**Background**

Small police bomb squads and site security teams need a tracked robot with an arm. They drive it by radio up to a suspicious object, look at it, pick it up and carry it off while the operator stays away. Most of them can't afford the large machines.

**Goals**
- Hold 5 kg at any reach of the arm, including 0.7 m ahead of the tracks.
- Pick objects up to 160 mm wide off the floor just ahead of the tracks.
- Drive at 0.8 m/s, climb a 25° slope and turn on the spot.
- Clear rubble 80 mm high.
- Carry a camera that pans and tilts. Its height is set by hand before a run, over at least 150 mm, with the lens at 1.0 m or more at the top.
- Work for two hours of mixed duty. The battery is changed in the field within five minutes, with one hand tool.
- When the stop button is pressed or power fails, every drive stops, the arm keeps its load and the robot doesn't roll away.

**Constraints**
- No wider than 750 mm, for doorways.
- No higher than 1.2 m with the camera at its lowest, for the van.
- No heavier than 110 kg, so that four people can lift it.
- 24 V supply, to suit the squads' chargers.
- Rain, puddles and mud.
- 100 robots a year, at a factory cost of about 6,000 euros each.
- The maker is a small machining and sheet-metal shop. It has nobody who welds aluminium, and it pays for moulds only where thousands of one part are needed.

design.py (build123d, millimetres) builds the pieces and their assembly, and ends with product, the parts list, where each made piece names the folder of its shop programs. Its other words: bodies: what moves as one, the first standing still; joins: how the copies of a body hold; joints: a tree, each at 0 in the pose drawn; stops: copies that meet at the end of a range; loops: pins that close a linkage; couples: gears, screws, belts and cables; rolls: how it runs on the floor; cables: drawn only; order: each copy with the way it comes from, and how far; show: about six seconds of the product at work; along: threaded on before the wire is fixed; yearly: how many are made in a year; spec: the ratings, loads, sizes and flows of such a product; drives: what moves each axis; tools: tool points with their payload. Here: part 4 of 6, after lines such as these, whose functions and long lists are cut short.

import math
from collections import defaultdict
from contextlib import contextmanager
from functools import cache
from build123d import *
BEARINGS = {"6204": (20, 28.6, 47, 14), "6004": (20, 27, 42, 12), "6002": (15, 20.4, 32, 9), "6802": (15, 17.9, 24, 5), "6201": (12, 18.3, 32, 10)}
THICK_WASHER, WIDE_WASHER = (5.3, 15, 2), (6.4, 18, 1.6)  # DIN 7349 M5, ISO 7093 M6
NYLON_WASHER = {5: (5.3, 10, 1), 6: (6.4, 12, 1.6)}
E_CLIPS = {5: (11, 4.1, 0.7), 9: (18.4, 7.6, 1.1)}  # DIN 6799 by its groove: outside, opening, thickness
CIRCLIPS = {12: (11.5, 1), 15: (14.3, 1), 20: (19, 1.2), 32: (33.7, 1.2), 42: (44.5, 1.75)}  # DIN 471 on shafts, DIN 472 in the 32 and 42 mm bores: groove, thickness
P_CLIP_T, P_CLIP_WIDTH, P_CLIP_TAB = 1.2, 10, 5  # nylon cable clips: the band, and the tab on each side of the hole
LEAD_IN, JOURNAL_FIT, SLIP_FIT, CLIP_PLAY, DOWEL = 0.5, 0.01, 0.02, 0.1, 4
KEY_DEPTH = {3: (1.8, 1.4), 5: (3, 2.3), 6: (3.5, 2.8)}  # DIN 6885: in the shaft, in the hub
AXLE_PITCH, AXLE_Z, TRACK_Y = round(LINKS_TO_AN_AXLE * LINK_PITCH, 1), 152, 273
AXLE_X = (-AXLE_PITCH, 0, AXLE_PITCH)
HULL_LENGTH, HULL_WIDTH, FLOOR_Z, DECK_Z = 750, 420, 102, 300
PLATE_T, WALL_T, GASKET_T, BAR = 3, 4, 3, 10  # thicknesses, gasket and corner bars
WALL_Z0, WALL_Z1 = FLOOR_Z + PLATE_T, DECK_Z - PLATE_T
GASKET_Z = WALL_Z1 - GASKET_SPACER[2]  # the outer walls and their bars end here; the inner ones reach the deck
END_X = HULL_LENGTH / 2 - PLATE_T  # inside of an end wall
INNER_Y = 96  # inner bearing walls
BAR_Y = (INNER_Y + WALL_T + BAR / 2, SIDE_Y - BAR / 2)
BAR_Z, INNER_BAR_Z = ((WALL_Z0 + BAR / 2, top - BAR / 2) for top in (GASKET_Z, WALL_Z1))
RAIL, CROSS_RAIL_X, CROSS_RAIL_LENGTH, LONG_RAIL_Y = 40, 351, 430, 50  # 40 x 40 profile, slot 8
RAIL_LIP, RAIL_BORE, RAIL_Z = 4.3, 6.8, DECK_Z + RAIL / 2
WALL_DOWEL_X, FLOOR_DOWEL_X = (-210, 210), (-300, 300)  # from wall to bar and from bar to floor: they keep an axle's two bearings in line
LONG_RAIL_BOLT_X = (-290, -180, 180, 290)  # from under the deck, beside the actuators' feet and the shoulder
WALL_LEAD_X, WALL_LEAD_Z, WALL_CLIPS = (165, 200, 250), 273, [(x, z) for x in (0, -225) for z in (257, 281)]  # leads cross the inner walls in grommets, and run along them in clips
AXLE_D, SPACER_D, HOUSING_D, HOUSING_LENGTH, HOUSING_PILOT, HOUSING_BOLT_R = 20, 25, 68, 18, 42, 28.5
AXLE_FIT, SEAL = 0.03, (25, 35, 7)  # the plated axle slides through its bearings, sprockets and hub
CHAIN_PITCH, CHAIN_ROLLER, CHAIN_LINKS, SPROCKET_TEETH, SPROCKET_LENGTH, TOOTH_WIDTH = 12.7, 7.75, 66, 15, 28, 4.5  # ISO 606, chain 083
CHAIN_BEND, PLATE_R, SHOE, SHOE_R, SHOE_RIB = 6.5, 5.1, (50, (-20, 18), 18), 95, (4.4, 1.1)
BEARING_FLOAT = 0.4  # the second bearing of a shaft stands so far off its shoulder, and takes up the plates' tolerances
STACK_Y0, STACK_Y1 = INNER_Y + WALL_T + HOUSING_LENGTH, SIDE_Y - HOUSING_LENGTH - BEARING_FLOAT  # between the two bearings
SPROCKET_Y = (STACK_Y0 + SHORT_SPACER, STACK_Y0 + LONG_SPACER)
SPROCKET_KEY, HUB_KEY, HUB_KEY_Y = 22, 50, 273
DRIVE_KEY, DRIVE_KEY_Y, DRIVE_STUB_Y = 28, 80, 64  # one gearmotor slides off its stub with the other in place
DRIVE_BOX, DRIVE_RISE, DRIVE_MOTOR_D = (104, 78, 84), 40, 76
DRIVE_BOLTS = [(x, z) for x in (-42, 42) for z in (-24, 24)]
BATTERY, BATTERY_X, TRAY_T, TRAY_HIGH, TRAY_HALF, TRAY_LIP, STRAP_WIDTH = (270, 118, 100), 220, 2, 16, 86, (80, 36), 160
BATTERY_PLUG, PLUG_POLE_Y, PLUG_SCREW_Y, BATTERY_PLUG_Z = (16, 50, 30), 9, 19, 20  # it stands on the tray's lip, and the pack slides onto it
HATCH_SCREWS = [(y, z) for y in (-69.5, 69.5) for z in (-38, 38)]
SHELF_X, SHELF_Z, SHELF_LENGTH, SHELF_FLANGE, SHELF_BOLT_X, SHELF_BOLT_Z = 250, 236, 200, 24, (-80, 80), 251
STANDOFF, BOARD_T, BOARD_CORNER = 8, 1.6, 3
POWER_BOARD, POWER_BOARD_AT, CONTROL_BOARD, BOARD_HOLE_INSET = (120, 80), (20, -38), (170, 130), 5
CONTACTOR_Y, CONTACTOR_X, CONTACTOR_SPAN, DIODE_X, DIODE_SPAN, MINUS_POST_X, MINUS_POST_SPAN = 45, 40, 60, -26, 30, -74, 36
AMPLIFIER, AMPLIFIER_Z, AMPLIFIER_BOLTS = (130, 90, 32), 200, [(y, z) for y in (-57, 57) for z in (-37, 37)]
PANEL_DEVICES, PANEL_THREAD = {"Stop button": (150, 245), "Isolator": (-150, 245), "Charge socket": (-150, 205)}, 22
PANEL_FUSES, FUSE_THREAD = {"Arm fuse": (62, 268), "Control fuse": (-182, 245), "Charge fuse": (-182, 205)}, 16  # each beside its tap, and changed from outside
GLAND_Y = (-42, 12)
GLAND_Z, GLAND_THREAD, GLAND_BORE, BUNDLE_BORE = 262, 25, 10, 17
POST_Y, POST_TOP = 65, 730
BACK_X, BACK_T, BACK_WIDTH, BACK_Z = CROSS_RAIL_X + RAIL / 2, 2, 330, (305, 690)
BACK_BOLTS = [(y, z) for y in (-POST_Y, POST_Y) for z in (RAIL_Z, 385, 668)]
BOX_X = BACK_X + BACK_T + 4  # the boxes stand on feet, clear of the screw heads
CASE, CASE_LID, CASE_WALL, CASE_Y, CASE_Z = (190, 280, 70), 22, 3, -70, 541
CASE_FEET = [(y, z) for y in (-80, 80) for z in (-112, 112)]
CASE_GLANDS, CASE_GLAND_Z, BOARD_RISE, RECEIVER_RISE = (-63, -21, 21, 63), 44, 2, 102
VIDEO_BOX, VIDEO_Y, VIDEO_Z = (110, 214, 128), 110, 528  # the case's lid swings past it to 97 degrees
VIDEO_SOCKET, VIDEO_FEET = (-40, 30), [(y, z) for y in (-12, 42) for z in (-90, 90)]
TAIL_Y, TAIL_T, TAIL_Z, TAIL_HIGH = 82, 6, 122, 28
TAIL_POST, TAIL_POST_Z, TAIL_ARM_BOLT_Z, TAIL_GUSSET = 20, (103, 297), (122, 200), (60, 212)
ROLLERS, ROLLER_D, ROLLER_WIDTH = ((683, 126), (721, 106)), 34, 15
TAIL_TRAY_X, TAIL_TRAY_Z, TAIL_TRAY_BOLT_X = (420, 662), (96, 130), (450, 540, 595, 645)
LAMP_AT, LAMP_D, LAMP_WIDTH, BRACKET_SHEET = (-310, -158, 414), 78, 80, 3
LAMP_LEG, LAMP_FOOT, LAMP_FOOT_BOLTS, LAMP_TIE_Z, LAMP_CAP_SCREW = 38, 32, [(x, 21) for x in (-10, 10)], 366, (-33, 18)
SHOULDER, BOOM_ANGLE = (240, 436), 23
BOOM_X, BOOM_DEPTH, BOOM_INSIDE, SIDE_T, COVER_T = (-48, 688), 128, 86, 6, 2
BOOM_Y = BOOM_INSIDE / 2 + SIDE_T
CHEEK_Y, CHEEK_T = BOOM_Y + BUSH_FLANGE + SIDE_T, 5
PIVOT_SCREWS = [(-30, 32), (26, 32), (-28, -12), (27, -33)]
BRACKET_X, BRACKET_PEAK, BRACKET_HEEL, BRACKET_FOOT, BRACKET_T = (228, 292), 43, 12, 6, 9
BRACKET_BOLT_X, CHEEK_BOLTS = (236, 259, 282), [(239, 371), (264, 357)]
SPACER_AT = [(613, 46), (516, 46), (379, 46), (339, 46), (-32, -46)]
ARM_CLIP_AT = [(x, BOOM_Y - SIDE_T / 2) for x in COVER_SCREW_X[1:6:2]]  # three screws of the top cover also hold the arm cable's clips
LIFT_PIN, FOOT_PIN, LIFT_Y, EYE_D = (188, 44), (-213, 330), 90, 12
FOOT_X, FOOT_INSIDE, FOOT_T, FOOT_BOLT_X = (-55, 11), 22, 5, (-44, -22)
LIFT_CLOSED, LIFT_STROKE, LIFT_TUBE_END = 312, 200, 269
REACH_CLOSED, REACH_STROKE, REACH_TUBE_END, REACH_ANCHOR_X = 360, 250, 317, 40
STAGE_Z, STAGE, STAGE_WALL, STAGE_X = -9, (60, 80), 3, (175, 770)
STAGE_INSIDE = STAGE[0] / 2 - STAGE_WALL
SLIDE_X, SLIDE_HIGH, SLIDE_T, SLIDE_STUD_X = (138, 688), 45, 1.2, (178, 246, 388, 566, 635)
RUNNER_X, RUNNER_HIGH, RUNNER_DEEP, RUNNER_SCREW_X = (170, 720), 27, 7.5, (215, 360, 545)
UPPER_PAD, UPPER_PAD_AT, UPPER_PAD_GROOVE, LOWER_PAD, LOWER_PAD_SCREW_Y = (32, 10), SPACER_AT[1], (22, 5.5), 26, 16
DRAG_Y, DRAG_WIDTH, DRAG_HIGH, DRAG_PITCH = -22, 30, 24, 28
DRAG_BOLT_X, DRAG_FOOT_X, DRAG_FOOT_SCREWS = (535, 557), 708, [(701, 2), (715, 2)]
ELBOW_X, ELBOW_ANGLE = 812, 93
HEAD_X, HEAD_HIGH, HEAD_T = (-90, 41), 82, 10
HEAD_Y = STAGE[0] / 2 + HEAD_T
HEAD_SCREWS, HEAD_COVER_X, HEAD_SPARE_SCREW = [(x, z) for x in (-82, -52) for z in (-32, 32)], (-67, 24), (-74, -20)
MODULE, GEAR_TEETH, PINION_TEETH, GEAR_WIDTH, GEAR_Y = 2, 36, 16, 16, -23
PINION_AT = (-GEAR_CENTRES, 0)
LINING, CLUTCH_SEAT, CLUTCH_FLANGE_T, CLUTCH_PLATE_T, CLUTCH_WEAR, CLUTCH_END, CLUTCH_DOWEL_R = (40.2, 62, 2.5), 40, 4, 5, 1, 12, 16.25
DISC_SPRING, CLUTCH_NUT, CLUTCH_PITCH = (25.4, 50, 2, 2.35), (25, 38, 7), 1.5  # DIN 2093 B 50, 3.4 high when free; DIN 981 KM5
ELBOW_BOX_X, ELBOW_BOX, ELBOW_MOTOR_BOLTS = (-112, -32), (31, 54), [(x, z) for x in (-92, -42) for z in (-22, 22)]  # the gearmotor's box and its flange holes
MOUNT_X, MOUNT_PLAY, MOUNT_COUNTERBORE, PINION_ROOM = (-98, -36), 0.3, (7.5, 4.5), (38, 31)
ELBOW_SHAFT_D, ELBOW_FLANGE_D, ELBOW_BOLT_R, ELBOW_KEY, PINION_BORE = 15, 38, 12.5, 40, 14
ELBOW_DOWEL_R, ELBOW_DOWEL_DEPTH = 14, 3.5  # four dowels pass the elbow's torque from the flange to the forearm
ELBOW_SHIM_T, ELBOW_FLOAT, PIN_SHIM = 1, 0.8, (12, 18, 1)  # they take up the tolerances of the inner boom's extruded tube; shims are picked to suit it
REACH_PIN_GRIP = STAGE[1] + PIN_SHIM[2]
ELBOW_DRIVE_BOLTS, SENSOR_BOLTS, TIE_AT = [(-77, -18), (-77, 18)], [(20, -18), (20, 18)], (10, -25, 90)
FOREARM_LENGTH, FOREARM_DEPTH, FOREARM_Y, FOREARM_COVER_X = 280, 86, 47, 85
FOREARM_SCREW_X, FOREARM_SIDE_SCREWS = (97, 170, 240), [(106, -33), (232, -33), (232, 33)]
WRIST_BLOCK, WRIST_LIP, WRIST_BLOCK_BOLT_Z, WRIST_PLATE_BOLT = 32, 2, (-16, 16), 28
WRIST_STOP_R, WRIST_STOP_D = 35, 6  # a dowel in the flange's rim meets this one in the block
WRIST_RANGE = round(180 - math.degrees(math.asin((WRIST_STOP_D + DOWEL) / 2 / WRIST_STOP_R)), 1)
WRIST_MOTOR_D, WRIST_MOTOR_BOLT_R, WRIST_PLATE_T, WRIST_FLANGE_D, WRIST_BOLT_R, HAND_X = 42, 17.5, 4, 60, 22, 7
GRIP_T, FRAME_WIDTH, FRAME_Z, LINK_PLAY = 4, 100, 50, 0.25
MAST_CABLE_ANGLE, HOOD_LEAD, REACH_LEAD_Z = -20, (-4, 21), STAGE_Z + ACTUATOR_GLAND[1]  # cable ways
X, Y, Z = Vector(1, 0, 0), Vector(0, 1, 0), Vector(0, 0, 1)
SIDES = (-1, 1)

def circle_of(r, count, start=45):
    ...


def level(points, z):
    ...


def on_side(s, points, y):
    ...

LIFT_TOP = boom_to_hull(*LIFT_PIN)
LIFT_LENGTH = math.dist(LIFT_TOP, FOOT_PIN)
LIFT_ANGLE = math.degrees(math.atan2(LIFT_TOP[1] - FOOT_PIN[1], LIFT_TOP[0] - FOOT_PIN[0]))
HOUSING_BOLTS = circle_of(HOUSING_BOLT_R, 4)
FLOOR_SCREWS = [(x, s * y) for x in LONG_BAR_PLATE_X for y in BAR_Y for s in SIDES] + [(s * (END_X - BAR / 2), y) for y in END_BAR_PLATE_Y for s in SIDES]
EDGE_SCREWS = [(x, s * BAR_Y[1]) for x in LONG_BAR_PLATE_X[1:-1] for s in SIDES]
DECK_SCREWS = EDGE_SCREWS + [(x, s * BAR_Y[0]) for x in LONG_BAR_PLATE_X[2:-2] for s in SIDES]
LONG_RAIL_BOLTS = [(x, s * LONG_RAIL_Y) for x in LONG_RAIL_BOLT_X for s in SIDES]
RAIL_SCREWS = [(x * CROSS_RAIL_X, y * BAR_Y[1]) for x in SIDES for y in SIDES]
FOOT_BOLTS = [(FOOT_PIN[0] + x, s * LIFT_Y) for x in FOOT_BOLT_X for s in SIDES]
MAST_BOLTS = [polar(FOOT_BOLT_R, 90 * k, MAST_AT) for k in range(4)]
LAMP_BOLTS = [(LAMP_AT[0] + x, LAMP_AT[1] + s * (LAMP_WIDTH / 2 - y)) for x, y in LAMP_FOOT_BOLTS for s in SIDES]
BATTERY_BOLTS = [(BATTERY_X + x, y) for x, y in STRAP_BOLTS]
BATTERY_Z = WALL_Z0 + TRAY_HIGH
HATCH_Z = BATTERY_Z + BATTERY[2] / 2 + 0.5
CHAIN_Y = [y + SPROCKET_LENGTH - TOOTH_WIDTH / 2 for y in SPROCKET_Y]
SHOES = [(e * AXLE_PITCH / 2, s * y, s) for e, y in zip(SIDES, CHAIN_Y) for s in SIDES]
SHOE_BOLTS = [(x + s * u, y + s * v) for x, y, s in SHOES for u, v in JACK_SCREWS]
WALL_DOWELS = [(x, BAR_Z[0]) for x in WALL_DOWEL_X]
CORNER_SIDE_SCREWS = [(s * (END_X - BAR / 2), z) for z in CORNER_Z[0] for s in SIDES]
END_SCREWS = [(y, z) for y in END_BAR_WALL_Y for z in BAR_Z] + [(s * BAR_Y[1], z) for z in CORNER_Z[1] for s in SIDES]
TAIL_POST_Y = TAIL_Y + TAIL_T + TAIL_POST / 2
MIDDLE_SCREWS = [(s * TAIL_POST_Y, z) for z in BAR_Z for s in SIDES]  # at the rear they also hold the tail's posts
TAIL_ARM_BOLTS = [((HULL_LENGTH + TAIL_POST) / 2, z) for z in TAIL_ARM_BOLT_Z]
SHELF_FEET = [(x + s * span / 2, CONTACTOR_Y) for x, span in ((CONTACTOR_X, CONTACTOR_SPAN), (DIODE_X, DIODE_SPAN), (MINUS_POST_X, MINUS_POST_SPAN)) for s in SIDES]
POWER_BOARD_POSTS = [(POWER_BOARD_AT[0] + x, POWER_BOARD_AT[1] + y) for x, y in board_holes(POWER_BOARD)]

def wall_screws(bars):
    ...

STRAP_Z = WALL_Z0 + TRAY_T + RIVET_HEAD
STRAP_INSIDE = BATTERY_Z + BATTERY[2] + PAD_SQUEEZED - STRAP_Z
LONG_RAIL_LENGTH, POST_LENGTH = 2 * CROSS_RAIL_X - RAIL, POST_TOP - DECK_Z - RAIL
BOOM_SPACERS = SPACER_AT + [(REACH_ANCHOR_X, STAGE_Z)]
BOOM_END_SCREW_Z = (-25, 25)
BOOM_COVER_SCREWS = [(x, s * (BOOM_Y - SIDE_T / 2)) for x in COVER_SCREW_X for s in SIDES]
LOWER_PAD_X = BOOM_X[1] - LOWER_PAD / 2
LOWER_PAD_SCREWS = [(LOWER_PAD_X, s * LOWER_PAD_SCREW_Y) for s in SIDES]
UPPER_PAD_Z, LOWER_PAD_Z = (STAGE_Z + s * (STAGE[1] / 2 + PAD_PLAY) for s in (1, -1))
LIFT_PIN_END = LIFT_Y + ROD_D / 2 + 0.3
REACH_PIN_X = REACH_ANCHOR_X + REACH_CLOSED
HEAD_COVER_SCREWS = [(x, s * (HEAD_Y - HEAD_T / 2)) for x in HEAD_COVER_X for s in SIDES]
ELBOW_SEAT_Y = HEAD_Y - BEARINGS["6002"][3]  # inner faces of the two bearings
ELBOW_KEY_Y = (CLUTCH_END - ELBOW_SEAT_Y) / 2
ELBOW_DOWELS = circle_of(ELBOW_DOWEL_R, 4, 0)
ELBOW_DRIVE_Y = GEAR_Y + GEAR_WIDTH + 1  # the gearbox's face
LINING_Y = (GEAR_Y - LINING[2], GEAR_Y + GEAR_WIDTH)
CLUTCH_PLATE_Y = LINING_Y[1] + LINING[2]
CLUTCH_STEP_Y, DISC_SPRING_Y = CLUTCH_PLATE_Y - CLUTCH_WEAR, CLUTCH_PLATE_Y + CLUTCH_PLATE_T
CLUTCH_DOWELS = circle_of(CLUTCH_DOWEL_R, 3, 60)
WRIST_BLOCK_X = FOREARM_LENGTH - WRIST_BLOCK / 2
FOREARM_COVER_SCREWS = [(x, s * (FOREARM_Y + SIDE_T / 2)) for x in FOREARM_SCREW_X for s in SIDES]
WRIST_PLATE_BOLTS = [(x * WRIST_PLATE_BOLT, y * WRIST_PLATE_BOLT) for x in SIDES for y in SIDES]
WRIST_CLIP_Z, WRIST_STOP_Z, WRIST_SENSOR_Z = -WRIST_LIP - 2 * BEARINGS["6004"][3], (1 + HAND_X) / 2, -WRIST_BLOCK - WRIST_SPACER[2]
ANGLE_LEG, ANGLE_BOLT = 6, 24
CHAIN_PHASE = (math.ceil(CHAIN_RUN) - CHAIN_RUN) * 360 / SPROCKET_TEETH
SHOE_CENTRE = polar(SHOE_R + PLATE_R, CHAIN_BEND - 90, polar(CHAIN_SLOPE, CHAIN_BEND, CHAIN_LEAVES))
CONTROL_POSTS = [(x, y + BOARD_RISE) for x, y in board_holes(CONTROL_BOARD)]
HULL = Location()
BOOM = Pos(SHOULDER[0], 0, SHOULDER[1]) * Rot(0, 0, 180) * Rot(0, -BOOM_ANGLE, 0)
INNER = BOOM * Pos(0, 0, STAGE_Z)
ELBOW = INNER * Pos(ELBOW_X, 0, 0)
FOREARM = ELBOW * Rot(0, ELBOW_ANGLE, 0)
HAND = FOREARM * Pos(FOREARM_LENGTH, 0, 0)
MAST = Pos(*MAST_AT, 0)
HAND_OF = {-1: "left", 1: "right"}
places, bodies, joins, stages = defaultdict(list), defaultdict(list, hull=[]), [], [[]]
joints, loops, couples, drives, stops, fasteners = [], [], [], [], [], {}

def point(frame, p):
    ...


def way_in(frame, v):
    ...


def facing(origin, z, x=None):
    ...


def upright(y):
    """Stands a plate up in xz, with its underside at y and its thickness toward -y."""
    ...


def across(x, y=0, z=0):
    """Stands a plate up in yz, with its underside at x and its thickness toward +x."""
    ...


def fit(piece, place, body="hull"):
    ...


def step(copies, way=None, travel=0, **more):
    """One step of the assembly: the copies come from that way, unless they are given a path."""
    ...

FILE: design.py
def put(piece, place, way=None, travel=0, body="hull"):
    return step([fit(piece, place, body)], way, travel)[0]


@contextmanager
def group(name, way=None, travel=0, **more):
    """What is put inside is built aside, and then comes from that way as one."""
    stages.append([])
    yield
    steps = stages.pop()
    stages[-1].append({"group": name, "steps": steps})
    step(["@" + name], way, travel, **more)


SCREW_NAMES = {"button": ("Button screw", "ISO7380", "stainless steel"), "black": ("Black screw", "ISO7380", "blackened steel"), "cap": ("Cap screw", "ISO4762", "stainless steel"),
               "sunk": ("Countersunk screw", "ISO10642", "blackened steel"), "set": ("Set screw", "ISO4026", "blackened steel")}


def screws(kind, thread, length, frame, points, way, body="hull", **more):
    """Screws whose heads bear at the points, driven along way."""
    word, standard, finish = SCREW_NAMES[kind]
    piece = f"{word} M{thread}x{length}"
    fasteners[piece] = {"bought": f"{standard} M{thread}x{length}", "finish": finish}
    return step([fit(piece, frame * facing(p, -way), body) for p in points], way_in(frame, -way), length + 8, **more)

def lock_nuts(thread, frame, points, way, proud, opening=None, body="hull"):
    """Nuts that bear at the points, on threads that stand so far out along way; inside a channel they come from its opening."""
    nuts = [fit(f"Lock nut M{thread}", frame * facing(p, way, X), body) for p in points]
    if opening is None:
        step(nuts, way_in(frame, way), proud + 6)
    else:
        step(nuts, path=[way_in(frame, way * (proud + 1)), way_in(frame, opening * 60)])


def bolts(thread, length, points, way, grip, opening=None, frame=HULL, body="hull"):
    screws("button", thread, length, frame, points, way, body)
    lock_nuts(thread, frame, [Vector(p) + way * grip for p in points], way, length - grip, opening, body)


def sealed_screws(kind, thread, length, points, way, **more):
    """Screws on nylon washers, which lie on the hull at the points."""
    step([fit(f"Nylon washer M{thread}", facing(p, -way)) for p in points], -way, 10, **more)
    screws(kind, thread, length, HULL, [Vector(p) - way * NYLON_WASHER[thread][2] for p in points], way, **more)


def dowels(d, length, frame, points, way, into, body="hull"):
    """Dowels that are pressed along way until their tails lie at the points."""
    piece = f"Dowel {d}x{length}"
    fasteners[piece] = {"bought": f"ISO2338 {d}x{length}"}
    pins = step([fit(piece, frame * facing(p, way), body) for p in points], way_in(frame, -way), length + 8)
    joins.extend([pin, into, "press"] for pin in pins)
    return pins


def rivet_nuts(thread, places_, sheet, way, body="hull"):
    joins.extend([nut, sheet, "crimp"] for nut in step([fit(f"Rivet nut M{thread}", place, body) for place in places_], way, 16))


def cable_clips(d, places_, length, body="hull", thread=4):
    """Each clip with its screw."""
    for place in places_:
        put(f"Cable clip {d}", place, way_in(place, Z), 20, body)
        screws("button", thread, length, place, [(0, 0, 2 * P_CLIP_T)], -Z, body)


def bearing(number, place, way, travel, housing, body, turning):
    """Presses a bearing into its housing, and returns its inner ring."""
    outer, inner = step([fit(f"Bearing {number} outer ring", place, body), fit(f"Bearing {number} inner ring", place, turning)], way, travel)
    joins.append([outer, housing, "press"])
    return inner


def joint(name, kind, on, moves, frame, at, axis, span=None):
    joints.append({"name": name, "type": kind, "on": on, "moves": moves, "at": point(frame, at), "axis": way_in(frame, axis), **({"range": [round(v, 3) for v in span]} if span else {})})


def drive(name, by, rated, peak, speed, brake):
    """The track and wrist motors have spring brakes; elsewhere, brake stands for a self-locking screw or worm"""
    drives.append({"joint": name, "by": list(by), "rated": rated, "peak": peak, "speed": speed, "brake": brake})


def axle_frame(s, x):
    """z outward along the axle; the keys lie where the chain puts the sprockets' gaps."""
    lean = math.radians(CHAIN_PHASE) * x / AXLE_PITCH
    return facing((x, 0, AXLE_Z), s * Y, (math.sin(lean), 0, math.cos(lean)))


def axle_name(s, x):
    return f"{HAND_OF[s]} {('front', 'middle', 'rear')[AXLE_X.index(x)]} axle"


def shaft_key(frame, shaft, width, length, z, body):
    return put(f"Key {width}x{width}x{length}", frame * Pos(shaft / 2 - KEY_DEPTH[width][0], 0, z), way_in(frame, X), 15, body)


low_bars = {}


def wall_with_bearings(piece, s, y, outward, bars):
    """A bearing wall whose countersunk face is at y and looks outward (+1) or inward (-1); returns it and the housings."""
    face, back = s * outward, y - outward * WALL_T
    wall = put(piece, Rot(0, 0, 180 if face > 0 else 0) * upright(-outward * back))
    low_bars[s, outward] = step([fit("Long bar", Pos(0, s * (back - outward * BAR / 2), z)) for z in bars], -face * Y, 30)[0]
    dowels(DOWEL, 12, HULL, on_side(s, WALL_DOWELS, y), -face * Y, low_bars[s, outward])
    screws("black", 5, 12, HULL, on_side(s, wall_screws(bars), y), -face * Y)
    seats = [facing((x, s * (back - outward * HOUSING_LENGTH), AXLE_Z), face * Y, X) for x in AXLE_X]
    housings = step([fit("Bearing housing", seat) for seat in seats], -face * Y, 40)
    screws("sunk", 5, 16, HULL, on_side(s, [(x + u, AXLE_Z + v) for x in AXLE_X for u, v in HOUSING_BOLTS], y), -face * Y)
    for x, seat, housing in zip(AXLE_X, seats, housings):  # the inner rings slide on, and the axle's end screw clamps them
        bearing("6204", seat * Pos(0, 0, -BEARING_FLOAT if outward > 0 else 0), -face * Y, 30, housing, "hull", axle_name(s, x))
    return wall, housings


def floor_dowels(outward):
    for s in SIDES:
        dowels(DOWEL, 12, HULL, [(x, s * BAR_Y[outward > 0], FLOOR_Z) for x in FLOOR_DOWEL_X], Z, low_bars[s, outward])


# ---- 1. The floor with the chains' shoes, and the two drive sides, each built on its inner wall
put("Floor", Pos(0, 0, FLOOR_Z))
sealed_screws("button", 6, 50, level(SHOE_BOLTS, FLOOR_Z), Z)
lock_nuts(6, HULL, level(SHOE_BOLTS, WALL_Z0), Z, 46)  # drawn up until the screws turn stiffly
step([fit("Chain shoe", Pos(x, y, AXLE_Z + SHOE_CENTRE[1] + SHOE_R) * Rot(0, 0, 90 - 90 * s)) for x, y, s in SHOES], Z, 45)
for s in SIDES:
    with group(f"{HAND_OF[s]} drive", Z, 220):
        inner_wall, _ = wall_with_bearings("Inner wall", s, INNER_Y, -1, INNER_BAR_Z)
        grommets = [fit("Wall grommet", facing((x, s * INNER_Y, WALL_LEAD_Z), -s * Y)) for x in (WALL_LEAD_X if s < 0 else WALL_LEAD_X[-1:])]
        joins += [[grommet, inner_wall, "snap"] for grommet in step(grommets, -s * Y, 15)]
        if s > 0:
            cable_clips(6, [facing((x, INNER_Y, z), -Y, Z) for x, z in WALL_CLIPS], 6)
        for x in AXLE_X:
            put("Wheel axle" if x else "Drive axle", axle_frame(s, x), -s * Y, 230, axle_name(s, x))
            joint(axle_name(s, x), "hinge", "hull", axle_name(s, x), HULL, (x, s * TRACK_Y, AXLE_Z), -Y)
        shaft_key(axle_frame(s, 0), AXLE_D, 6, DRIVE_KEY, DRIVE_KEY_Y, axle_name(s, 0))
        middle = INNER_Y - DRIVE_BOX[1] / 2
        motor = step([fit("Drive gearmotor", Pos(0, s * middle, AXLE_Z) * Rot(90, 0, 0)), fit("Drive gearmotor output", axle_frame(s, 0) * Pos(0, 0, middle), axle_name(s, 0))], -s * Y, 90)
        screws("cap", 6, 16, HULL, on_side(s, [(x, AXLE_Z + z) for x, z in DRIVE_BOLTS], INNER_Y + WALL_T), -s * Y)
        drive(axle_name(s, 0), motor, 40, 80, 396, True)
        sprockets = {}
        for x, rows in zip(AXLE_X, ((0,), (0, 1), (1,))):
            frame, body = axle_frame(s, x), axle_name(s, x)
            put("Short spacer" if 0 in rows else "Long spacer", frame * Pos(0, 0, STACK_Y0), s * Y, 200, body)
            for row in rows:
                shaft_key(frame, AXLE_D, 6, SPROCKET_KEY, SPROCKET_Y[row] + SPROCKET_LENGTH / 2, body)
                sprockets[x, row] = put("Sprocket", frame * Pos(0, 0, SPROCKET_Y[row]), s * Y, 200, body)
            put("Short spacer" if 1 in rows else "Long spacer", frame * Pos(0, 0, SPROCKET_Y[rows[-1]] + SPROCKET_LENGTH), s * Y, 170, body)
        for row, x in enumerate((-AXLE_PITCH, AXLE_PITCH)):
            chain = fit("Roller chain", Pos(0, s * CHAIN_Y[row], AXLE_Z) * Rot(0, 0, 0 if row else 180) * Rot(90, 0, 0))
            step([chain], in_place="wound")
            couples.append({"follows": axle_name(s, x), "drive": axle_name(s, 0), "between": [sprockets[x, row], sprockets[0, row]], "belt": chain})
floor_dowels(-1)
screws("black", 5, 12, HULL, level([p for p in FLOOR_SCREWS if abs(p[1]) == BAR_Y[0]], FLOOR_Z), Z)

# ---- 2. The battery's sleeve, the shelf, and the walls of the hull
BATTERY_SOCKET = Pos(BATTERY_X - BATTERY[0] / 2, 0, BATTERY_Z + BATTERY_PLUG_Z)
with group("battery tray", Z, 210):
    put("Battery tray", Pos(BATTERY_X, 0, WALL_Z0))
    battery_plug = put("Battery plug", BATTERY_SOCKET, Z, 50)
    screws("button", 4, 10, BATTERY_SOCKET, [(-BATTERY_PLUG[0] - TRAY_T, s * PLUG_SCREW_Y, 0) for s in SIDES], X)
with group("battery strap", Z, 210):
    strap = put("Battery strap", Pos(BATTERY_X, 0, STRAP_Z))
    rivet_nuts(5, [facing(p, -Z) for p in level(BATTERY_BOLTS, STRAP_Z)], strap, -Z)
    joins.append([put("Battery pad", Pos(BATTERY_X, 0, STRAP_Z + STRAP_INSIDE), -Z, 120), strap, "glue"])
screws("button", 5, 16, HULL, level(BATTERY_BOLTS, FLOOR_Z), Z)
SHELF, SHELF_TOP = Pos(SHELF_X, 0, 0), SHELF_Z + TRAY_T
with group("board shelf", X, 220):
    put("Board shelf", SHELF * Pos(0, 0, SHELF_Z))
    step([fit("Standoff", SHELF * Pos(x, y, SHELF_TOP)) for x, y in POWER_BOARD_POSTS], Z, 30)
    screws("button", 3, 6, SHELF, level(POWER_BOARD_POSTS, SHELF_Z), Z)
    put("Power board", SHELF * Pos(*POWER_BOARD_AT, SHELF_TOP + STANDOFF), Z, 40)
    screws("button", 3, 5, SHELF, level(POWER_BOARD_POSTS, SHELF_TOP + STANDOFF + BOARD_T), -Z)
    step([fit(name, SHELF * Pos(x, CONTACTOR_Y, SHELF_TOP)) for name, x in (("Contactor", CONTACTOR_X), ("Bypass diode", DIODE_X), ("Minus post", MINUS_POST_X))], Z, 40)
    bolts(4, 12, level(SHELF_FEET, SHELF_TOP + 4), -Z, 4 + TRAY_T, frame=SHELF)
for s in SIDES:
    bolts(4, 12, [(x, s * (INNER_Y + WALL_T), SHELF_BOLT_Z) for x in SHELF_BOLT_X], -s * Y, WALL_T + TRAY_T, Z, SHELF)
for s, wall in ((-1, "Front wall"), (1, "Rear wall")):
    outside, middle = s * HULL_LENGTH / 2, s * (END_X - BAR / 2)
    with group(wall.lower(), s * X, 100):
        plate = put(wall, across(END_X if s > 0 else outside))
        if s > 0:
            joins += [[nut, plate, "press"] for nut in step([fit("Clinch nut", facing((END_X, y, HATCH_Z + z), -X)) for y, z in HATCH_SCREWS], -X, 10)]
        step([fit("End bar", Pos(middle, 0, z)) for z in BAR_Z], -s * X, 30)
        step([fit("Corner post", Pos(middle, side * BAR_Y[1], 0)) for side in SIDES], -s * X, 30)
        screws("black", 5, 12, HULL, [(outside, y, z) for y, z in END_SCREWS], -s * X)
        if s < 0:
            screws("black", 5, 12, HULL, [(outside, y, z) for y, z in MIDDLE_SCREWS], X)
            put("Drive amplifier", across(-END_X, 0, AMPLIFIER_Z), X, 30)
            screws("black", 4, 12, HULL, [(outside, y, AMPLIFIER_Z + z) for y, z in AMPLIFIER_BOLTS], X)
        else:
            panel = [(name, "Panel nut", at) for name, at in PANEL_DEVICES.items()] + [(name, "Fuse nut", at) for name, at in PANEL_FUSES.items()]
            panel += [("Cable gland", "Gland nut", (y, GLAND_Z)) for y in GLAND_Y]
            step([fit(name, across(outside, *at)) for name, _, at in panel], X, 50)
            step([fit(nut, facing((END_X, *at), -X, Z)) for _, nut, at in panel], -X, 45)
for s in SIDES:
    with group(f"{HAND_OF[s]} wall", s * Y, 140):
        _, housings = wall_with_bearings("Side wall", s, HULL_WIDTH / 2, 1, BAR_Z)
        seals = step([fit("Shaft seal", facing((x, s * (HULL_WIDTH / 2 - SEAL[2]), AXLE_Z), s * Y)) for x in AXLE_X], s * Y, 20)
        joins += [[seal, housing, "press"] for seal, housing in zip(seals, housings)]
    screws("black", 5, 12, HULL, on_side(s, CORNER_SIDE_SCREWS, HULL_WIDTH / 2), -s * Y)
floor_dowels(1)
screws("black", 5, 12, HULL, level([p for p in FLOOR_SCREWS if abs(p[1]) != BAR_Y[0]], FLOOR_Z), Z)


# ---- 3. The deck with its rails, shoulder cheeks, rear boxes and lamp; the tail
def rail_with_nuts(name, piece, place, length, nuts, way):
    """A rail with slot nuts slid in from its ends; each nut is (point on the rail's face, outward normal)."""
    axis = Vector(way_in(place, Z))
    with group(name, way, 60):
        put(piece, place)
        for at, normal in sorted(nuts, key=lambda nut: abs((Vector(nut[0]) - place.position).dot(axis))):
            offset = (Vector(at) - place.position).dot(axis)
            put("Slot nut", facing(Vector(at) - normal * RAIL_LIP, normal, axis), axis * math.copysign(1, offset), length / 2 - abs(offset) + 20)


def long_rail(s):
    nuts = [(at + a * ANGLE_BOLT, b) for at, a, b in [INNER_CORNER] + CORNERS[:4] if at.Y * s > 0]
    nuts += [((x, s * LONG_RAIL_Y, RAIL_TOP), Z) for x in BRACKET_BOLT_X] + [((x, s * LONG_RAIL_Y, DECK_Z), -Z) for x in LONG_RAIL_BOLT_X]
    rail_with_nuts(f"{HAND_OF[s]} rail", "Long rail", facing((0, s * LONG_RAIL_Y, RAIL_Z), X, Y), LONG_RAIL_LENGTH, nuts, Z)


def cross_rail(name, e):
    nuts = [(at + b * ANGLE_BOLT, a) for at, a, b in [INNER_CORNER] + CORNERS if at.X * e > 0] + [((BACK_X, y, z), X) for y, z in BACK_BOLTS if z == RAIL_Z and e > 0]
    rail_with_nuts(name, "Cross rail", facing((e * CROSS_RAIL_X, 0, RAIL_Z), -Y, X), CROSS_RAIL_LENGTH, nuts, e * X)


def corner_bracket(at, a, b):
    put("Corner bracket", facing(at, b, a), (a + b).normalized(), 40)
    screws("cap", 6, 16, HULL, [at + a * ANGLE_BOLT + b * ANGLE_LEG], -b)
    screws("cap", 6, 16, HULL, [at + b * ANGLE_BOLT + a * ANGLE_LEG], -a)


RAIL_TOP, RAIL_IN, RAIL_OUT, POST_OUT = DECK_Z + RAIL, CROSS_RAIL_X - RAIL / 2, LONG_RAIL_Y + RAIL / 2, POST_Y + RAIL / 2
CORNERS = [(Vector(e * RAIL_IN, s * RAIL_OUT, RAIL_Z), -e * X, s * Y) for e in SIDES for s in SIDES] + [(Vector(CROSS_RAIL_X, s * POST_OUT, RAIL_TOP), Z, s * Y) for s in SIDES]
INNER_CORNER = (Vector(-RAIL_IN, RAIL - RAIL_OUT, RAIL_Z), X, Y)
CABLE_MOUNTS, CASE_AT = [(x, s * 180) for x in (-80, 125) for s in SIDES], across(BOX_X, CASE_Y, CASE_Z)
put("Deck gasket", Pos(0, 0, GASKET_Z), Z, 30)
step([fit("Gasket spacer", Pos(x, y, GASKET_Z)) for x, y in EDGE_SCREWS + RAIL_SCREWS], Z, 20)
with group("deck", Z, 40):
    deck = put("Deck", Pos(0, 0, DECK_Z - PLATE_T))
    step([fit("Actuator foot", Pos(FOOT_PIN[0], s * LIFT_Y, DECK_Z)) for s in SIDES], Z, 30)
    bolts(6, 20, level(FOOT_BOLTS, DECK_Z + FOOT_T), -Z, FOOT_T + PLATE_T)
    put("Mast foot", MAST, Z, 60)
    bolts(5, 16, level(MAST_BOLTS, DECK_Z + 4), -Z, 4 + PLATE_T)
    step([fit("Lamp bracket", Pos(LAMP_AT[0], LAMP_AT[1] + s * LAMP_WIDTH / 2, DECK_Z) * Rot(0, 0, 90 + 90 * s)) for s in SIDES], Z, 60)
    bolts(5, 16, level(LAMP_BOLTS, DECK_Z + BRACKET_SHEET), -Z, BRACKET_SHEET + PLATE_T)
    joins += [[mount, deck, "glue"] for mount in step([fit("Cable mount", Pos(x, y, DECK_Z)) for x, y in CABLE_MOUNTS], Z, 20)]
    with group("rails", Z, 150):
        long_rail(-1)
        cross_rail("front rail", -1)
        corner_bracket(*INNER_CORNER)
        long_rail(1)
        cross_rail("rear rail", 1)
        for s in SIDES:
            nuts = [(at + a * ANGLE_BOLT, b) for at, a, b in CORNERS[4:] if b.Y == s] + [((BACK_X, y, z), X) for y, z in BACK_BOLTS if z > RAIL_Z and y * s > 0]
            rail_with_nuts(f"{HAND_OF[s]} post", "Post", Pos(CROSS_RAIL_X, s * POST_Y, RAIL_TOP + POST_LENGTH / 2), POST_LENGTH, nuts, Z)
        for corner in CORNERS:
            corner_bracket(*corner)
        put("Back plate", across(BACK_X), X, 30)
        screws("button", 6, 12, HULL, [(BACK_X + BACK_T, y, z) for y, z in BACK_BOLTS], -X)
        with group("control case", X, 40):
            case = put("Case base", CASE_AT)
            step([fit("Bundle gland", CASE_AT * facing((x, -CASE[1] / 2, CASE_GLAND_Z), -Y)) for x in CASE_GLANDS], -Z, 30)
            step([fit("Gland nut", CASE_AT * facing((x, CASE_WALL - CASE[1] / 2, CASE_GLAND_Z), Y)) for x in CASE_GLANDS], Z, 20)
            put("Control board", CASE_AT * Pos(0, BOARD_RISE, CASE_WALL + STANDOFF), X, 80)
            screws("button", 3, 8, CASE_AT, level(CONTROL_POSTS, CASE_WALL + STANDOFF + BOARD_T), -Z)
            joins.append([put("Radio receiver", CASE_AT * Pos(0, RECEIVER_RISE, CASE_WALL), X, 80), case, "glue"])
        put("Video transmitter", across(BOX_X, VIDEO_Y, VIDEO_Z), X, 140)
        screws("button", 5, 12, HULL, [(BACK_X, CASE_Y + y, CASE_Z + z) for y, z in CASE_FEET] + [(BACK_X, VIDEO_Y + y, VIDEO_Z + z) for y, z in VIDEO_FEET], X)
        for s in SIDES:
            with group(f"{HAND_OF[s]} cheek", Z, 60):
                put(f"Shoulder bracket {HAND_OF[s]}", Pos(SHOULDER[0], s * LONG_RAIL_Y, RAIL_TOP))
                put(f"Shoulder cheek {HAND_OF[s]}", Pos(SHOULDER[0], 0, SHOULDER[1]) * upright(CHEEK_Y + CHEEK_T if s > 0 else -CHEEK_Y), Z, 60)
                screws("sunk", 6, 12, HULL, on_side(s, CHEEK_BOLTS, CHEEK_Y), s * Y)
            screws("black", 6, 16, HULL, [(x, s * LONG_RAIL_Y, RAIL_TOP + BRACKET_FOOT) for x in BRACKET_BOLT_X], -Z)
    screws("button", 6, 12, HULL, level(LONG_RAIL_BOLTS, WALL_Z1), Z)
screws("black", 5, 16, HULL, level(DECK_SCREWS, DECK_Z), -Z)
step([fit("Thick washer M5", Pos(x, y, RAIL_TOP)) for x, y in RAIL_SCREWS], Z, 20)  # through these the cross rails press the deck's ends onto the gasket
screws("cap", 5, 55, HULL, level(RAIL_SCREWS, RAIL_TOP + THICK_WASHER[2]), -Z)
put("Lamp tie", facing((*LAMP_AT[:2], LAMP_TIE_Z), Y), X, 30)
with group("lamp", Z, 80):
    joins.append([*step([fit("Lamp", Pos(*LAMP_AT)), fit("Lamp lens", Pos(*LAMP_AT))]), "glue"])  # the lamp comes with its lens bonded in
    for s in SIDES:
        screws("button", 3, 4, Pos(*LAMP_AT), on_side(s, [LAMP_CAP_SCREW], LAMP_WIDTH / 2), -s * Y)
for s in SIDES:
    screws("button", 5, 10, Pos(*LAMP_AT), on_side(s, [(0, 0), (0, LAMP_TIE_Z - LAMP_AT[2])], LAMP_WIDTH / 2 + BRACKET_SHEET), -s * Y)
put("Antenna", Pos(CROSS_RAIL_X, -POST_Y, POST_TOP), Z, 30)
for s in SIDES:
    with group(f"{HAND_OF[s]} tail", X, 30):
        put("Tail arm", upright(TAIL_Y + TAIL_T if s > 0 else -TAIL_Y))
        put("Tail post", Pos((HULL_LENGTH + TAIL_POST) / 2, s * TAIL_POST_Y, 0), s * Y, 30)
        screws("button", 6, 20, HULL, on_side(s, TAIL_ARM_BOLTS, TAIL_Y), s * Y)
        for name, (x, z) in zip(("upper", "lower"), ROLLERS):
            name = f"{HAND_OF[s]} {name} roller"
            put("Tail roller", facing((x, s * (TAIL_Y - 0.5), z), -s * Y), -s * Y, 30, name)
            put("Roller pin", facing((x, s * TAIL_Y, z), -s * Y), -s * Y, 35)
            joint(name, "hinge", "hull", name, HULL, (x, s * (TAIL_Y - 8), z), Y)
screws("cap", 5, 30, HULL, [(HULL_LENGTH / 2 + TAIL_POST, y, z) for y, z in MIDDLE_SCREWS], -X)
put("Tail tray", Pos(TAIL_TRAY_X[0], 0, TAIL_TRAY_Z[0]), Z, 60)
for s in SIDES:
    bolts(4, 16, [(x, s * (TAIL_Y + TAIL_T), TAIL_Z - 2) for x in TAIL_TRAY_BOLT_X], -s * Y, TAIL_T + TRAY_T, Z)


# ---- 4. The boom: the inner boom with the elbow first, then the outer boom round it
def actuator(kind, frame, length, case_body, rod_body, twist=0):
    """The four pieces of a linear actuator; returns its body, tube, cap and rod."""
    fixed = [fit(f"{kind} actuator {part}", frame, case_body) for part in ("body", "tube", "cap")]
    return fixed + [fit(f"{kind} actuator rod", frame * Pos(length, 0, 0) * Rot(twist, 0, 0), rod_body)]


def clevis(piece, frame, grip, body):
    """A pin that comes along the frame's z, and its clip, which is pushed on from -x."""
    pin = put(piece, frame, way_in(frame, Z), grip + 15, body)
    joins.append([put("E-clip 9", frame * Pos(0, 0, -grip - 0.22 - E_CLIPS[9][2]), way_in(frame, -X), 25, body), pin, "snap"])


def tilted(angle):
    return math.cos(math.radians(angle)), 0, math.sin(math.radians(angle))


LEFT, AHEAD, UP = (Vector(way_in(BOOM, v)) for v in (Y, X, Z))
GEAR_OFFSET = (180 + ELBOW_ANGLE) % (360 / GEAR_TEETH)
PINION = ELBOW * facing((PINION_AT[0], ELBOW_DRIVE_Y, PINION_AT[1]), -Y, tilted((180 + GEAR_OFFSET * GEAR_TEETH) / PINION_TEETH))
ELBOW_SHAFT = FOREARM * facing((0, 0, 0), Y, X)

with group("boom", Z, 260):
    inner_boom = put("Inner boom", INNER, body="inner boom")
    for s in SIDES:
        rivet_nuts(4, [INNER * facing((x, s * STAGE[0] / 2, 0), s * Y) for x in RUNNER_SCREW_X], inner_boom, s * LEFT, "inner boom")
    with group("elbow drive", AHEAD, 240):
        elbow_motor = step([fit("Elbow gearmotor", ELBOW, "inner boom"), fit("Elbow gearmotor output", PINION, "pinion")])
        pinion = put("Elbow pinion", PINION * Pos(0, 0, 1), -LEFT, 30, "pinion")
        joins.append([pinion, elbow_motor[1], "press"])
        put("Elbow mount", ELBOW, -LEFT, 60, "inner boom")
        screws("cap", 4, 25, ELBOW, on_side(-1, ELBOW_MOTOR_BOLTS, STAGE_INSIDE - MOUNT_COUNTERBORE[1]), Y, "inner boom")
    put("Elbow shim", ELBOW * upright(STAGE_INSIDE), AHEAD, 60, "inner boom")
    with group("right elbow cheek", -LEFT, 100):
        cheek = put("Elbow cheek right", ELBOW * upright(-STAGE[0] / 2), body="inner boom")
        bearing("6002", ELBOW_SHAFT * Pos(0, 0, -HEAD_Y), -LEFT, 20, cheek, "inner boom", "forearm")
        elbow_shaft = put("Elbow shaft", ELBOW_SHAFT, -LEFT, 100, "forearm")
        shaft_key(ELBOW_SHAFT, ELBOW_SHAFT_D, 5, ELBOW_KEY, ELBOW_KEY_Y, "forearm")
        with group("elbow clutch", LEFT, 90):
            clutch_hub = put("Clutch hub", ELBOW_SHAFT, body="forearm")
            dowels(DOWEL, 12, ELBOW_SHAFT, level(CLUTCH_DOWELS, DISC_SPRING_Y - 1), -Z, clutch_hub, "forearm")
            stack = (("Clutch lining", LINING_Y[0]), ("Elbow gear", GEAR_Y), ("Clutch lining", LINING_Y[1]), ("Clutch plate", CLUTCH_PLATE_Y), ("Disc spring", DISC_SPRING_Y),
                     ("Clutch nut", DISC_SPRING_Y + DISC_SPRING[3]))
            gear = [put(piece, ELBOW_SHAFT * Pos(0, 0, y), LEFT, 45, "forearm") for piece, y in stack][1]
    screws("sunk", 5, 25, ELBOW, on_side(-1, HEAD_SCREWS, HEAD_Y), Y, "inner boom")
    screws("cap", 8, 20, ELBOW, on_side(-1, ELBOW_DRIVE_BOLTS, HEAD_Y - 6), Y, "inner boom")
    with group("elbow sensor", LEFT, 60):
        elbow_sleeve = put("Elbow sleeve", ELBOW_SHAFT * Pos(0, 0, CLUTCH_END), body="forearm")
        seat = ELBOW * upright(STAGE[0] / 2)
        rotor = step([fit("Elbow sensor", seat, "inner boom"), fit("Elbow sensor rotor", seat, "forearm")], LEFT, 30)[1]
        joins.append([rotor, elbow_sleeve, "glue"])
    with group("left elbow cheek", LEFT, 30):
        cheek = put("Elbow cheek left", ELBOW * facing((0, STAGE[0] / 2, 0), Y, X), body="inner boom")
        bearing("6002", ELBOW_SHAFT * Pos(0, 0, ELBOW_SEAT_Y + ELBOW_FLOAT), LEFT, 20, cheek, "inner boom", "forearm")
    screws("sunk", 5, 25, ELBOW, on_side(1, HEAD_SCREWS, HEAD_Y), -Y, "inner boom")
    screws("sunk", 3, 16, ELBOW, on_side(1, SENSOR_BOLTS, HEAD_Y), -Y, "inner boom")
    screws("button", 4, 8, ELBOW, on_side(1, [HEAD_SPARE_SCREW], HEAD_Y), -Y, "inner boom")
    with group("elbow hood", UP, 100):
        hood = put("Elbow hood", ELBOW * Pos(0, 0, HEAD_HIGH / 2), body="inner boom")
        joins.append([put("Grommet", ELBOW * Pos(*HOOD_LEAD, HEAD_HIGH / 2 + COVER_T), UP, 15, "inner boom"), hood, "snap"])
    put("Elbow pan", ELBOW * Pos(0, 0, -HEAD_HIGH / 2 - COVER_T), -UP, 20, "inner boom")
    for s in SIDES:
        screws("black", 3, 8, ELBOW, level(HEAD_COVER_SCREWS, s * (HEAD_HIGH / 2 + COVER_T)), -s * Z, "inner boom")
    reach = step(actuator("Reach", INNER * Pos(REACH_ANCHOR_X, 0, 0), REACH_CLOSED, "boom", "inner boom", 90), -AHEAD, 260)
    put("Pin shim", INNER * Pos(REACH_PIN_X, 0, STAGE[1] / 2), UP, 20, "inner boom")
    clevis("Reach pin", INNER * Pos(REACH_PIN_X, 0, STAGE[1] / 2 + PIN_SHIM[2]), REACH_PIN_GRIP, "inner boom")
    for s in SIDES:
        frame = INNER * Rot(0 if s > 0 else 180, 0, 0)
        with group(f"{HAND_OF[-s]} slide", s * LEFT, 30):
            slide = step([fit("Slide channel", frame, "boom"), fit("Slide runner", frame, "inner boom")])[0]
            studs = step([fit("Stud M4x15", frame * facing((x, BOOM_INSIDE / 2 - SLIDE_T, 0), Y), "boom") for x in SLIDE_STUD_X], -s * LEFT, 30)
            joins += [[stud, slide, "press"] for stud in studs]
        screws("button", 4, 10, frame, [(x, STAGE[0] / 2 + SLIDE_T, 0) for x in RUNNER_SCREW_X], -Y, "inner boom")
    cross = lambda x, z, y=0: BOOM * facing((x, y, z), Y)
    put("Anchor pin", cross(REACH_ANCHOR_X, STAGE_Z), LEFT, 80, "boom")
    for s in SIDES:
        put("Anchor sleeve", BOOM * facing((REACH_ANCHOR_X, s * 10, STAGE_Z), s * Y), s * LEFT, 50, "boom")
    for s in SIDES:
        with group(f"{HAND_OF[-s]} boom side", s * LEFT, 110):
            side = put("Boom side", BOOM * upright(BOOM_Y if s > 0 else SIDE_T - BOOM_Y), body="boom")
            joins.append([put("Shoulder bush", BOOM * facing((0, s * BOOM_Y, 0), s * Y), s * LEFT, 25, "boom"), side, "press"])
        lock_nuts(4, INNER, [(x, s * BOOM_Y, 0) for x in SLIDE_STUD_X], s * Y, 8, body="boom")
        if s < 0:
            put("Upper wear pad", BOOM * Pos(UPPER_PAD_AT[0], 0, UPPER_PAD_Z) * Rot(180, 0, 0), UP, 50, "boom")
            step([fit("Boom spacer", cross(*at), "boom") for at in SPACER_AT], LEFT, 110)
        screws("black", 5, 16, BOOM, on_side(s, BOOM_SPACERS, BOOM_Y), -s * Y, "boom")
    with group("boom top", UP, 140):
        put("Boom top", BOOM * Pos(0, 0, BOOM_DEPTH / 2), body="boom")
        chain_end = step([fit("Drag chain", BOOM * Pos(0, DRAG_Y, 0), "boom"), fit("Drag chain end", BOOM * Pos(0, DRAG_Y, 0), "inner boom")], UP, 140)[1]
        screws("black", 4, 10, BOOM, [(x, DRAG_Y, BOOM_DEPTH / 2) for x in DRAG_BOLT_X], Z, "boom")
    screws("black", 3, 6, INNER, level(DRAG_FOOT_SCREWS, STAGE[1] / 2 + 3), -Z, "inner boom")
    with group("boom bottom", -UP, 40):
        put("Boom bottom", BOOM * Pos(0, 0, -BOOM_DEPTH / 2 - COVER_T), body="boom")
        put("Lower wear pad", BOOM * Pos(LOWER_PAD_X, 0, LOWER_PAD_Z), UP, 20, "boom")
        screws("black", 4, 10, BOOM, level(LOWER_PAD_SCREWS, -BOOM_DEPTH / 2 - COVER_T), Z, "boom")
    with group("boom end", -AHEAD, 20):
        cover = put("Boom end", BOOM * across(BOOM_X[0] - COVER_T), body="boom")
        joins.append([put("Grommet", BOOM * facing((BOOM_X[0] - COVER_T, 0, REACH_LEAD_Z), -X), -AHEAD, 15, "boom"), cover, "snap"])
    for s in SIDES:
        screws("black", 3, 8, BOOM, level([at for at in BOOM_COVER_SCREWS if s < 0 or at not in ARM_CLIP_AT], s * (BOOM_DEPTH / 2 + COVER_T)), -s * Z, "boom")
    screws("black", 3, 8, BOOM, [(BOOM_X[0] - COVER_T, s * (BOOM_Y - SIDE_T / 2), z) for z in BOOM_END_SCREW_Z for s in SIDES], X, "boom")
    put("Shoulder pin", cross(0, 0), LEFT, 130)
    for s in SIDES:
        put("Pivot plate", BOOM * upright(CHEEK_Y if s > 0 else SIDE_T - CHEEK_Y), s * LEFT, 20)
for s in SIDES:
    screws("button", 5, 10, BOOM, on_side(s, PIVOT_SCREWS, CHEEK_Y + CHEEK_T), -s * Y)
joint("shoulder", "hinge", "hull", "boom", BOOM, (0, 0, 0), -Y, (5 - BOOM_ANGLE, 65 - BOOM_ANGLE))
joint("telescope", "slide", "boom", "inner boom", INNER, (REACH_PIN_X, 0, 0), X, (0, REACH_STROKE))
# The controller reads the potentiometers and keeps the jaws off floor and hull: it folds the elbow past 100 degrees only with the boom above 35, or above 15 with the telescope 100 out
joint("elbow", "hinge", "inner boom", "forearm", ELBOW, (0, 0, 0), -Y, (ELBOW_ANGLE - 120, ELBOW_ANGLE))
joint("elbow pinion", "hinge", "inner boom", "pinion", PINION, (0, 0, 0), Z)
couples.append({"follows": "elbow pinion", "drive": "elbow", "ratio": -GEAR_TEETH / PINION_TEETH, "between": [pinion, gear]})
stops += [{"joint": "telescope", "at": 0, "between": [reach[3], reach[0]]}, {"joint": "telescope", "at": REACH_STROKE, "between": [reach[3], reach[2]]}]
drive("telescope", (reach[0], reach[3]), 1000, 1250, 12, True)
drive("elbow", elbow_motor, 50, 75, 12, True)

# ---- 5. The two lift actuators: each is slid onto the lift pin, and swung down into its foot
put("Lift pin", facing((LIFT_TOP[0], 0, LIFT_TOP[1]), Y), -Y, 220, "boom")
for s in SIDES:
    side, frame = HAND_OF[s], Pos(FOOT_PIN[0], s * LIFT_Y, FOOT_PIN[1]) * Rot(0, -LIFT_ANGLE, 0)
    put("Lift sleeve", facing((LIFT_TOP[0], s * BOOM_Y, LIFT_TOP[1]), s * Y), s * Y, 60, "boom")
    swing = {"at": point(frame, (LIFT_LENGTH, 0, 0)), "axis": [0, 1, 0], "angle": 12}
    lift = step(actuator("Lift", frame, LIFT_LENGTH, f"{side} lift case", f"{side} lift rod"), s * Y, 30, turn=swing)
    put("Wide washer M6", facing((LIFT_TOP[0], s * LIFT_PIN_END, LIFT_TOP[1]), s * Y), s * Y, 20, "boom")
    screws("button", 6, 12, HULL, on_side(s, [LIFT_TOP], LIFT_PIN_END + WIDE_WASHER[2]), -s * Y, "boom")
    clevis("Foot pin", facing((FOOT_PIN[0], s * (LIFT_Y + FOOT_INSIDE / 2 + FOOT_T), FOOT_PIN[1]), s * Y, X), FOOT_INSIDE + 2 * FOOT_T, "hull")
    joint(f"{side} lift foot", "hinge", "hull", f"{side} lift case", frame, (0, 0, 0), Y)
    joint(f"{side} lift stroke", "slide", f"{side} lift case", f"{side} lift rod", frame, (LIFT_TUBE_END, 0, 0), X, (LIFT_CLOSED - LIFT_LENGTH, LIFT_CLOSED + LIFT_STROKE - LIFT_LENGTH))
    loops.append({"between": [f"{side} lift rod", "boom"], "at": point(frame, (LIFT_LENGTH, 0, 0)), "axis": [0, 1, 0]})
drive("shoulder", (lift[0], lift[3]), 290, 370, 4, True)  # both actuators on their shortest lever, 148 mm; the right one is named for the pair

# ---- 6. Forearm, wrist and gripper
WRIST = HAND * facing((0, 0, 0), X, Z)
DOWN, FRONT = Vector(way_in(HAND, X)), Vector(way_in(HAND, Z))
dowels(DOWEL, 8, ELBOW_SHAFT, level(ELBOW_DOWELS, -FOREARM_Y - ELBOW_DOWEL_DEPTH), Z, elbow_shaft, "forearm")
put("Forearm side right", FOREARM * upright(-FOREARM_Y), -LEFT, 20, "forearm")
screws("button", 6, 12, ELBOW_SHAFT, level(circle_of(ELBOW_BOLT_R, 4), -FOREARM_Y - SIDE_T), Z, "forearm")
with group("wrist", LEFT, 100):
    wrist_block = put("Wrist block", WRIST, body="forearm")
    rings = [bearing("6004", WRIST * Pos(0, 0, -WRIST_LIP - k * BEARINGS["6004"][3]), -DOWN, 45, wrist_block, "forearm", "hand") for k in (1, 2)]
    joins.append([put("Circlip 42", WRIST * Pos(0, 0, WRIST_CLIP_Z - CIRCLIPS[42][1]), -DOWN, 20, "forearm"), wrist_block, "snap"])
    wrist_stop = dowels(WRIST_STOP_D, 16, WRIST, [(-WRIST_STOP_R, 0, HAND_X - 1)], -Z, wrist_block, "forearm")
    with group("wrist flange", DOWN, 55):
        flange = put("Wrist flange", WRIST, body="hand")
        wrist_stop += dowels(DOWEL, 20, WRIST, [(WRIST_STOP_R + WRIST_STOP_D / 2, 0, WRIST_STOP_Z)], -X, flange, "hand")
    joins += [[inner_ring, flange, "press"] for inner_ring in rings]
    joins.append([put("Circlip 20", WRIST * Pos(0, 0, WRIST_CLIP_Z - CIRCLIPS[20][1]), -DOWN, 30, "hand"), flange, "snap"])
    step([fit("Wrist spacer", WRIST * Pos(*at), "forearm") for at in level(WRIST_PLATE_BOLTS, WRIST_SENSOR_Z)], -DOWN, 20)
    MOTOR_FACE, SENSOR_SEAT = (WRIST * Pos(0, 0, WRIST_SENSOR_Z - z) for z in (WRIST_PLATE_T, 0))
    with group("wrist drive", -DOWN, 45):
        wrist_motor = step([fit("Wrist gearmotor", MOTOR_FACE, "forearm"), fit("Wrist gearmotor output", MOTOR_FACE, "hand")])
        put("Wrist motor plate", MOTOR_FACE, DOWN, 45, "forearm")
        screws("sunk", 3, 10, MOTOR_FACE, level(circle_of(WRIST_MOTOR_BOLT_R, 4, 0), WRIST_PLATE_T), -Z, "forearm")
        rotor = step([fit("Wrist sensor", SENSOR_SEAT, "forearm"), fit("Wrist sensor rotor", SENSOR_SEAT, "hand")], DOWN, 40)[1]
        screws("button", 3, 10, MOTOR_FACE, level(SENSOR_BOLTS, 0), Z, "forearm")
    joins.append([rotor, flange, "glue"])
    screws("cap", 4, 25, MOTOR_FACE, level(WRIST_PLATE_BOLTS, 0), Z, "forearm")
put("Elbow collar", ELBOW_SHAFT * Pos(0, 0, HEAD_Y + ELBOW_FLOAT), LEFT, 20, "forearm")
put("Forearm side left", FOREARM * upright(FOREARM_Y + SIDE_T), LEFT, 20, "forearm")
put("Elbow cap", ELBOW_SHAFT * Pos(0, 0, FOREARM_Y + SIDE_T), LEFT, 25, "forearm")
screws("button", 8, 25, ELBOW_SHAFT, [(0, 0, FOREARM_Y + SIDE_T + 2.5)], -Z, "forearm")
for s in SIDES:
    screws("black", 5, 16, FOREARM, [(WRIST_BLOCK_X, s * (FOREARM_Y + SIDE_T), z) for z in WRIST_BLOCK_BOLT_Z], -s * Y, "forearm")
    screws("button", 3, 6, FOREARM, on_side(s, FOREARM_SIDE_SCREWS, FOREARM_Y + SIDE_T), -s * Y, "forearm")
for s in SIDES:
    put("Forearm cover", FOREARM * Pos(0, 0, FOREARM_DEPTH / 2 if s > 0 else -FOREARM_DEPTH / 2 - COVER_T), s * FRONT, 20, "forearm")
    screws("black", 3, 8, FOREARM, level(FOREARM_COVER_SCREWS, s * (FOREARM_DEPTH / 2 + COVER_T)), -s * Z, "forearm")
# Wrist and grip have absolute sensors, like shoulder, telescope and elbow: no axis of the arm moves at power-up, and a load stays held
joint("wrist roll", "hinge", "forearm", "hand", HAND, (0, 0, 0), X, (-WRIST_RANGE, WRIST_RANGE))
stops += [{"joint": "wrist roll", "at": s * WRIST_RANGE, "between": wrist_stop} for s in SIDES]
drive("wrist roll", wrist_motor, 10, 15, 45, True)

put("Gripper frame", WRIST * Pos(0, 0, HAND_X), DOWN, 30, "hand")
screws("button", 5, 10, WRIST, level(circle_of(WRIST_BOLT_R, 4), HAND_X + GRIP_T), -Z, "hand")
